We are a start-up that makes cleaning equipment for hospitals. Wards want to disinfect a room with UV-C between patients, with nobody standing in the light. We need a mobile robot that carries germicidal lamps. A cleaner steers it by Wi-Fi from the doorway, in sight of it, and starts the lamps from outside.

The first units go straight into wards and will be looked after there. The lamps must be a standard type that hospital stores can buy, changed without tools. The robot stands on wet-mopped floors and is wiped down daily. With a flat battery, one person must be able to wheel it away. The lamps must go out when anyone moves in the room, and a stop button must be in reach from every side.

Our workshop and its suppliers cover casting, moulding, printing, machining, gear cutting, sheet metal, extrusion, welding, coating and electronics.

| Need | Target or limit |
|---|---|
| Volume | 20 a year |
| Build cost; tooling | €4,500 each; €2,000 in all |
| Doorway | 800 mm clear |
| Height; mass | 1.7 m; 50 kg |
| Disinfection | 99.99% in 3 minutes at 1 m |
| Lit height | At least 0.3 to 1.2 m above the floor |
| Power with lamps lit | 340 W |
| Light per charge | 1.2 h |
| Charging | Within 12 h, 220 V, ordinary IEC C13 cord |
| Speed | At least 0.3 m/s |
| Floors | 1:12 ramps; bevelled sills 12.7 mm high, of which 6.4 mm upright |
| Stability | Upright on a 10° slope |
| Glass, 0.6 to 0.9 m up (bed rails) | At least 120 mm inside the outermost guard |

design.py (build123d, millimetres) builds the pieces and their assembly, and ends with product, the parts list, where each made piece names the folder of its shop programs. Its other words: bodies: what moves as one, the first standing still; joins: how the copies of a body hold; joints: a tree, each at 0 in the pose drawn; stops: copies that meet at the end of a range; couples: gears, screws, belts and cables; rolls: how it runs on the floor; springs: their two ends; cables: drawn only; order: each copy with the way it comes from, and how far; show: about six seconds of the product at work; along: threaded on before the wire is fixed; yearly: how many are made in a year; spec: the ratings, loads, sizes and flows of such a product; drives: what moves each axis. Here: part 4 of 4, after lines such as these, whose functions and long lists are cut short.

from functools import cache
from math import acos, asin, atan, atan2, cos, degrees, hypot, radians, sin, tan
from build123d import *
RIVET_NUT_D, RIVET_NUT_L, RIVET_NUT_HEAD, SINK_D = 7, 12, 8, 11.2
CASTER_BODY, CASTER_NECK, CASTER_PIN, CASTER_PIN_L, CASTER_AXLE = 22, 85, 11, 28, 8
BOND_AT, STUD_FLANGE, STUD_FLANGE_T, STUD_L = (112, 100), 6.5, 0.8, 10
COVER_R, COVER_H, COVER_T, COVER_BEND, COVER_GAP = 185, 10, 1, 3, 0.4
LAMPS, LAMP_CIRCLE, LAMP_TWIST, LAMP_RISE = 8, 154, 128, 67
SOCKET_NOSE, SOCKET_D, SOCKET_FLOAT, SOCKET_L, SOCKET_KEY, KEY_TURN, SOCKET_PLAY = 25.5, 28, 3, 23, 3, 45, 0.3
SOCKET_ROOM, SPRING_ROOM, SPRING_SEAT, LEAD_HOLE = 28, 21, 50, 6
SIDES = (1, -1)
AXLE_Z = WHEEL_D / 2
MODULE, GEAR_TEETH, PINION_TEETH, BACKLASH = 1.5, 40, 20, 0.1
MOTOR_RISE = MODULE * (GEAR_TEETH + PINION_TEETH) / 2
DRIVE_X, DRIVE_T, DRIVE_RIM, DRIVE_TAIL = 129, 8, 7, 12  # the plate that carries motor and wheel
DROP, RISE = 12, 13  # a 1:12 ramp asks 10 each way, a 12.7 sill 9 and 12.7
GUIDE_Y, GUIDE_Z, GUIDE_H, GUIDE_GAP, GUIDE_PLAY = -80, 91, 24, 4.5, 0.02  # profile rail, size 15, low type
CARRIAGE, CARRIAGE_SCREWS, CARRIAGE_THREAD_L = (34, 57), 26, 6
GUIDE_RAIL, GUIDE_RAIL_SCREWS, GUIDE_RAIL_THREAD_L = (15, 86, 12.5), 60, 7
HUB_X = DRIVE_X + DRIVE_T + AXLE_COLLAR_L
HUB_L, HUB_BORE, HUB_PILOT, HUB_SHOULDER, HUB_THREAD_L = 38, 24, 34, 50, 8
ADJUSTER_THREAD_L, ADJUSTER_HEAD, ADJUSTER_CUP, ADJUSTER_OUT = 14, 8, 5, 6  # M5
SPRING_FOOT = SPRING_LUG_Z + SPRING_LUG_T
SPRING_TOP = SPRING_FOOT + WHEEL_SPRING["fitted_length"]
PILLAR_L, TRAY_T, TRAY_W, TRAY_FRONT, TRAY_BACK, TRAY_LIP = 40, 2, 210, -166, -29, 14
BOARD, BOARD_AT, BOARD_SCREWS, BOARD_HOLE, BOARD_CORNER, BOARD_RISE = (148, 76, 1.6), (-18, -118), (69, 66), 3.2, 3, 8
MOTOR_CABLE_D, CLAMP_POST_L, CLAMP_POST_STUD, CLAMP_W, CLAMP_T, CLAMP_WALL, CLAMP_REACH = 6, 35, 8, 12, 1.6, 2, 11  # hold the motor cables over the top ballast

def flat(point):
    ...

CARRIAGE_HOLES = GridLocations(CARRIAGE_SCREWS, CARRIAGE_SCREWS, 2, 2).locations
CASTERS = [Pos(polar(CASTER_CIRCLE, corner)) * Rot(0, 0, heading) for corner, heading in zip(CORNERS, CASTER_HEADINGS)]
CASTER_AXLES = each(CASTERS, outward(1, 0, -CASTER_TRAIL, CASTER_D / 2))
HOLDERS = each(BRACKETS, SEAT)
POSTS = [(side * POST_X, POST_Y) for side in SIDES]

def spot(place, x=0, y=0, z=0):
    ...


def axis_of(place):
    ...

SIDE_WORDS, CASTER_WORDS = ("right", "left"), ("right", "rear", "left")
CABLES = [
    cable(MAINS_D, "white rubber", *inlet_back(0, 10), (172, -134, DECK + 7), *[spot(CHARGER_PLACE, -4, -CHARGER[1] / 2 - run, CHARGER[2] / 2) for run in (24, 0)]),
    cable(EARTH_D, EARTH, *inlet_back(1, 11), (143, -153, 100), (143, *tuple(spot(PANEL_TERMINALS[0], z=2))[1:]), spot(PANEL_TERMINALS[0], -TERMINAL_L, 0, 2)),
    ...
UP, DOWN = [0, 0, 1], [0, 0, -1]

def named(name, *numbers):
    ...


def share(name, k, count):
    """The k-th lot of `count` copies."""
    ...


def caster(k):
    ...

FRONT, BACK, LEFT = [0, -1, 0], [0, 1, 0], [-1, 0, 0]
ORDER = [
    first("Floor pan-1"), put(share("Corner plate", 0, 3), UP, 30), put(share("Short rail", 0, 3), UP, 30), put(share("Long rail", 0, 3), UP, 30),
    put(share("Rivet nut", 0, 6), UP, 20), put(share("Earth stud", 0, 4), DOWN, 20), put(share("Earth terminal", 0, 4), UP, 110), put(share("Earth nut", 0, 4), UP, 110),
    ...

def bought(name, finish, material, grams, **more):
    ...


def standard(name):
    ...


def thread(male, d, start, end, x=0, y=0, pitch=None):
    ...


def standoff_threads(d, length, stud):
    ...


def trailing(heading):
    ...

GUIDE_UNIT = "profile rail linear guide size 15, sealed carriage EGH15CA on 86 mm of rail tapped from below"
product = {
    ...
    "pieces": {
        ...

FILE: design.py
        "Guide carriage": bought(GUIDE_UNIT, "steel", "steel", 150, threads=[thread(False, 4, 0, CARRIAGE_THREAD_L, *flat(hole.position)) for hole in CARRIAGE_HOLES]),
        "Cable adjuster": bought("Bowden cable adjuster M5 for a 4 mm sheath", "brass", "brass", 4, threads=[thread(True, 5, 0, -ADJUSTER_THREAD_L)]),
        "Cable nipple": bought("clamp-on nipple 5 x 6 for 1.2 mm Bowden wire", "brass", "brass", 1),
        "Cable clamp": bought("cushioned P-clip for 6 mm cable, M4", "zinc steel", "steel", 4),
        "Clamp post": bought("hexagon standoff M4 x 35, male-female", "brass", "brass", 12, threads=standoff_threads(4, CLAMP_POST_L, CLAMP_POST_STUD)),
        "Rivet nut": bought("rivet nut M5, small countersunk head", "zinc steel", "steel", 2, threads=[thread(False, 5, 0, -RIVET_NUT_L)]),
        "Tray pillar": bought("hexagon standoff M4 x 40, male-female", "brass", "brass", 14, threads=standoff_threads(4, PILLAR_L, 6)),
        "Board standoff": bought("hexagon standoff M3 x 8, male-female", "brass", "brass", 2, threads=standoff_threads(3, BOARD_RISE, 6)),
        "Cover standoff": bought("hexagon standoff M4 x 10, female", "stainless steel", "stainless steel", 2, threads=[thread(False, 4, 0, COVER_H)]),
        "Axle washer": bought("washer DIN 9021 M5", "stainless steel", "stainless steel", 1.5),
        "Earth terminal": bought("crimp ring terminal M5", "tin", "copper", 1),
        "Panel earth stud": bought("weld stud ISO 13918 PT M5 x 10", "copper", "steel", 2, threads=[thread(True, 5, STUD_FLANGE_T, STUD_L)]),
        "Cable clip": bought("push-mount latching harness clip 16 x 11, for a 5 mm hole", "white plastic", "PA6", 1),
        "Clinch nut": standard("CLINCH M4"),
        **{name: standard("ISO4032 M3") for name in ("Inlet nut, thread lock", "Standoff nut, thread lock")},
        **{name: standard("ISO7380 M4x8") for name in ("Lower ring screw, thread lock", "Tray screw, thread lock", "Guard screw, thread lock", "Relay screw")},
        **{name: standard("ISO7380 M4x6") for name in ("Upper ring screw, thread lock", "Cover screw, thread lock", "Unit screw, thread lock", "Panel screw")},
        **{name: standard("ISO7380 M4x14") for name in ("Gear screw, thread lock", "Motor screw, thread lock", "Case screw, thread lock", "Lug screw, thread lock")},
        **{name: standard("ISO7380 M3x6") for name in ("Bracket screw, thread lock", "Board screw, thread lock")},
        **{name: standard("ISO7380 M8x16") for name in ("Spacer bolt, thread lock", "Tower bolt, thread lock")},
        "Inlet screw": standard("ISO7380 M3x8"),
        "Relay nut, thread lock": standard("ISO4032 M4"),
        "Drive plate screw, thread lock": standard("ISO7380 M4x12"),
        "Axle screw, thread lock": standard("ISO7380 M5x10"),
        "Earth stud": standard("ISO7380 M5x12"),
        "Guide screw, thread lock": standard("ISO7380 M5x30"),
        "Lid screw, thread lock": standard("ISO10642 M5x16"),
        **{name: standard("ISO4017 M6x16") for name in ("Outrigger bolt, thread lock", "Column bolt, thread lock")},
        "Set screw, thread lock": standard("ISO4026 M4x6"),
        "Holder screw": standard("TAPPING 3.5x13"),
        "Dowel": standard("ISO2338 4x12"),
        "Adjuster nut": standard("ISO4035 M5"),
        "Collar screw": standard("TAPPING 2.9x13"),
        "Dome nut, thread lock": standard("DIN1587 M10"),
        "Spring bolt": standard("ISO4017 M6x100"),
        "Spring nut": standard("ISO7040 M6"),
        "Earth nut": standard("ISO7040 M5"),
        "Antenna nut": standard("ISO4035 M12"),
    },
    "bodies": {
        "base": ["Floor pan-1"],
        **{f"{word} drive": [*[f"{name}-{k + 1}" for name in ("Drive plate", "Gearmotor", "Stub axle", "Bearing spacer", "Spring lug", "Gear case", "Hub seal", "Guide carriage", "Cable adjuster", "Adjuster nut", "Cable nipple")],
                             *[copy for name in ("Axle washer", "Axle screw, thread lock", "Bearing inner ring", "Lug screw, thread lock", "Dowel") for copy in share(name, k, 2)],
                             *[copy for name in ("Motor screw, thread lock", "Case screw, thread lock", "Drive plate screw, thread lock") for copy in share(name, k, 4)],
                             f"{word.title()} sheath stop-1"] for k, word in enumerate(SIDE_WORDS)},
        **{f"{word} wheel": [*named("Wheel hub", k + 1), *named("Drive tyre", k + 1), *named("Wheel gear", k + 1), *share("Bearing outer ring", k, 2), *share("Gear screw, thread lock", k, 4)]
           for k, word in enumerate(SIDE_WORDS)},
        **{f"{word} pinion": [f"{name}-{k + 1}" for name in ("Gearmotor shaft", "Pinion", "Set screw, thread lock")] for k, word in enumerate(SIDE_WORDS)},
        **{f"{word} caster": caster(k)[1:2] for k, word in enumerate(CASTER_WORDS)},
        **{f"{word} caster wheels": caster(k)[2:] for k, word in enumerate(CASTER_WORDS)},
    },
    "joins": [
        # The bearings' outer rings are also shut in between shoulders, so their press only keeps them from turning.
        # MIG fillets on the frame, TIG on the stainless tower, both in jigs; the panels' studs are welded on before the coat
        *[[f"Corner plate-{n}", other, "weld"] for n in (1, 2, 3) for other in ("Floor pan-1", f"Short rail-{n}")],
        *[[f"Short rail-{n}", f"Long rail-{m}", "weld"] for n in (1, 2, 3) for m in (n, n % 3 + 1)],
        *[["Mast-1", plate, "weld"] for plate in ("Lower plate-1", "Upper plate-1")], ["Lead skirt-1", "Lower plate-1", "weld"],
        *[[gusset, other, "weld"] for k, plate in enumerate(("Lower plate-1", "Upper plate-1")) for gusset in share("Gusset", k, 4) for other in (plate, "Mast-1")],
        *[[lug, f"Guard ring-{k + 1}", "weld"] for k in (0, 1) for lug in share("Ring lug", k, 4)],
        *[[nut, f"Short rail-{k + 1}", "crimp"] for k in range(3) for nut in share("Rivet nut", k, 2)],
        *[[nut, "Left panel-1", "press"] for nut in share("Clinch nut", 0, 6)],
        *[[fitting, "Front panel-1", "snap"] for fitting in (*share("Lit rocker switch", 0, 2), "Rocker switch-1", "Reset switch-1", "Battery gauge-1")],
        *[[socket, "Bulkhead-1", "snap"] for socket in (*share("Tower socket", 0, 4), "Signal socket-1", "Battery socket-1")],
        *[[f"Tower plug-{n}", f"Tower socket-{n}", "snap"] for n in range(1, 5)], ["Signal plug-1", "Signal socket-1", "snap"], ["Battery plug-1", "Battery socket-1", "snap"],
        *[[detector, "Upper plate-1", "snap"] for detector in share("Motion detector", 0, 4)],
        *[[beacon, "Top cover-1", "snap"] for beacon in share("Warning lamp", 0, 4)],
        *[[clip, f"Cable bridge-{k + 1}", "snap"] for k in (0, 1) for clip in share("Cable clip", k, 2)],
        *[[grommet, "Upper plate-1", "snap"] for grommet in share("Upper grommet", 0, LAMPS + 1)],
        *[[f"Hub seal-{n}", f"Gear case-{n}", "press"] for n in (1, 2)],
        ["Lid bush-1", "Lid-1", "press"], ["Lid seal-1", "Lid-1", "glue"], ["Inlet boot-1", "Mains inlet-1", "press"],
        *[[bush, "Mast-1", "press"] for bush in share("Mast bush", 0, 2)],
        *[[f"Drive tyre-{n}", f"Wheel hub-{n}", "glue"] for n in (1, 2)],
        *[[ring, f"Wheel hub-{k + 1}", "press"] for k in (0, 1) for ring in share("Bearing outer ring", k, 2)],
        *[[dowel, holder, "press"] for k, holder in enumerate((*share("Drive plate", 0, 2), *share("Guide column", 0, 2))) for dowel in share("Dowel", k, 2)],
        ["Label-1", "Front panel-1", "glue"],
        *[[pad, "Battery strap-1", "glue"] for pad in share("Battery pad", 0, 2)],
        *[[f"Panel earth stud-{k + 1}", panel, "weld"] for k, panel in enumerate(("Front panel-1", "Right panel-1", "Left panel-1", "Hatch cover-1"))],
    ],
    "joints": [
        *[joint for side, word in zip(SIDES, SIDE_WORDS) for joint in (
            {"name": f"{word} suspension", "type": "slide", "on": "base", "moves": f"{word} drive", "at": [side * (DRIVE_X + DRIVE_T + GUIDE_H - GUIDE_RAIL[2] / 2), GUIDE_Y, GUIDE_Z], "axis": UP, "range": [-DROP, RISE]},
            {"name": f"{word} wheel", "type": "hinge", "on": f"{word} drive", "moves": f"{word} wheel", "at": [side * (HUB_X + HUB_L / 2), 0, AXLE_Z], "axis": [1, 0, 0]},
            {"name": f"{word} motor", "type": "hinge", "on": f"{word} drive", "moves": f"{word} pinion", "at": [side * DRIVE_X, 0, AXLE_Z + MOTOR_RISE], "axis": [1, 0, 0]})],
        *[joint for word, place, axle in zip(CASTER_WORDS, CASTERS, CASTER_AXLES) for joint in (
            {"name": f"{word} swivel", "type": "hinge", "on": "base", "moves": f"{word} caster", "at": list(spot(place, z=CASTER_NECK - CASTER_PIN_L / 2)), "axis": UP},
            {"name": f"{word} caster axle", "type": "hinge", "on": f"{word} caster", "moves": f"{word} caster wheels", "at": list(axle.position), "axis": list(axis_of(axle))})],
    ],
    "stops": [{"joint": f"{word} suspension", "at": at, "between": [f"Spring lug-{k + 1}", f"{stop}-{k + 1}"]}
              for k, word in enumerate(SIDE_WORDS) for at, stop in ((-DROP, "Stop collar"), (RISE, "Spring cap"))],
    "couples": [{"follows": f"{word} motor", "drive": f"{word} wheel", "ratio": -GEAR_TEETH / PINION_TEETH, "between": [f"Pinion-{k + 1}", f"Wheel gear-{k + 1}"]} for k, word in enumerate(SIDE_WORDS)],
    "springs": [*[{"copy": f"Wheel spring-{k + 1}", "from": [f"{word} drive", [*POSTS[k], SPRING_FOOT]], "to": ["base", [*POSTS[k], SPRING_TOP]]} for k, word in enumerate(SIDE_WORDS)],
                *[{"copy": f"Socket spring-{k + 1}", "from": ["base", list(spot(holder, z=-SPRING_SEAT))], "to": ["base", list(spot(holder, z=-SOCKET_L))]} for k, holder in enumerate(HOLDERS)]],
    "drives": [{"joint": f"{word} wheel", "by": [f"Gearmotor-{k + 1}", f"Gearmotor shaft-{k + 1}"], "rated": 2, "peak": 4.5, "speed": 470, "brake": True} for k, word in enumerate(SIDE_WORDS)],
    "rolls": {"along": FRONT, "wheels": [*[[f"{word} wheel", f"Drive tyre-{k + 1}"] for k, word in enumerate(SIDE_WORDS)],
                                         *[[f"{word} caster axle", *share("Caster tyre", k, 2)] for k, word in enumerate(CASTER_WORDS)]]},
    "cables": CABLES,
    # The leads are pulled in before the holders and the top cover are closed; the order shows no wiring
    "order": ORDER,
    # It drives only with its lamps dark, steered by an operator who sees it, and shines only at a standstill on its brakes.
    "show": [{"move": {"roll": 150, **trailing(180)}, "seconds": 1}, {"move": {"roll": 600}, "seconds": 1.2}, {"light": True, "seconds": 1.6}, {"light": False, "seconds": 0.3},
             {"move": {"roll": 450, **trailing(0)}, "seconds": 1}, {"move": {"roll": 0}, "seconds": 1.2}],
    "spec": {"size": [673, 651, 1507], "grams": 40000, "volts": 25.6, "watts": 340, "run_hours": 1.2},
}
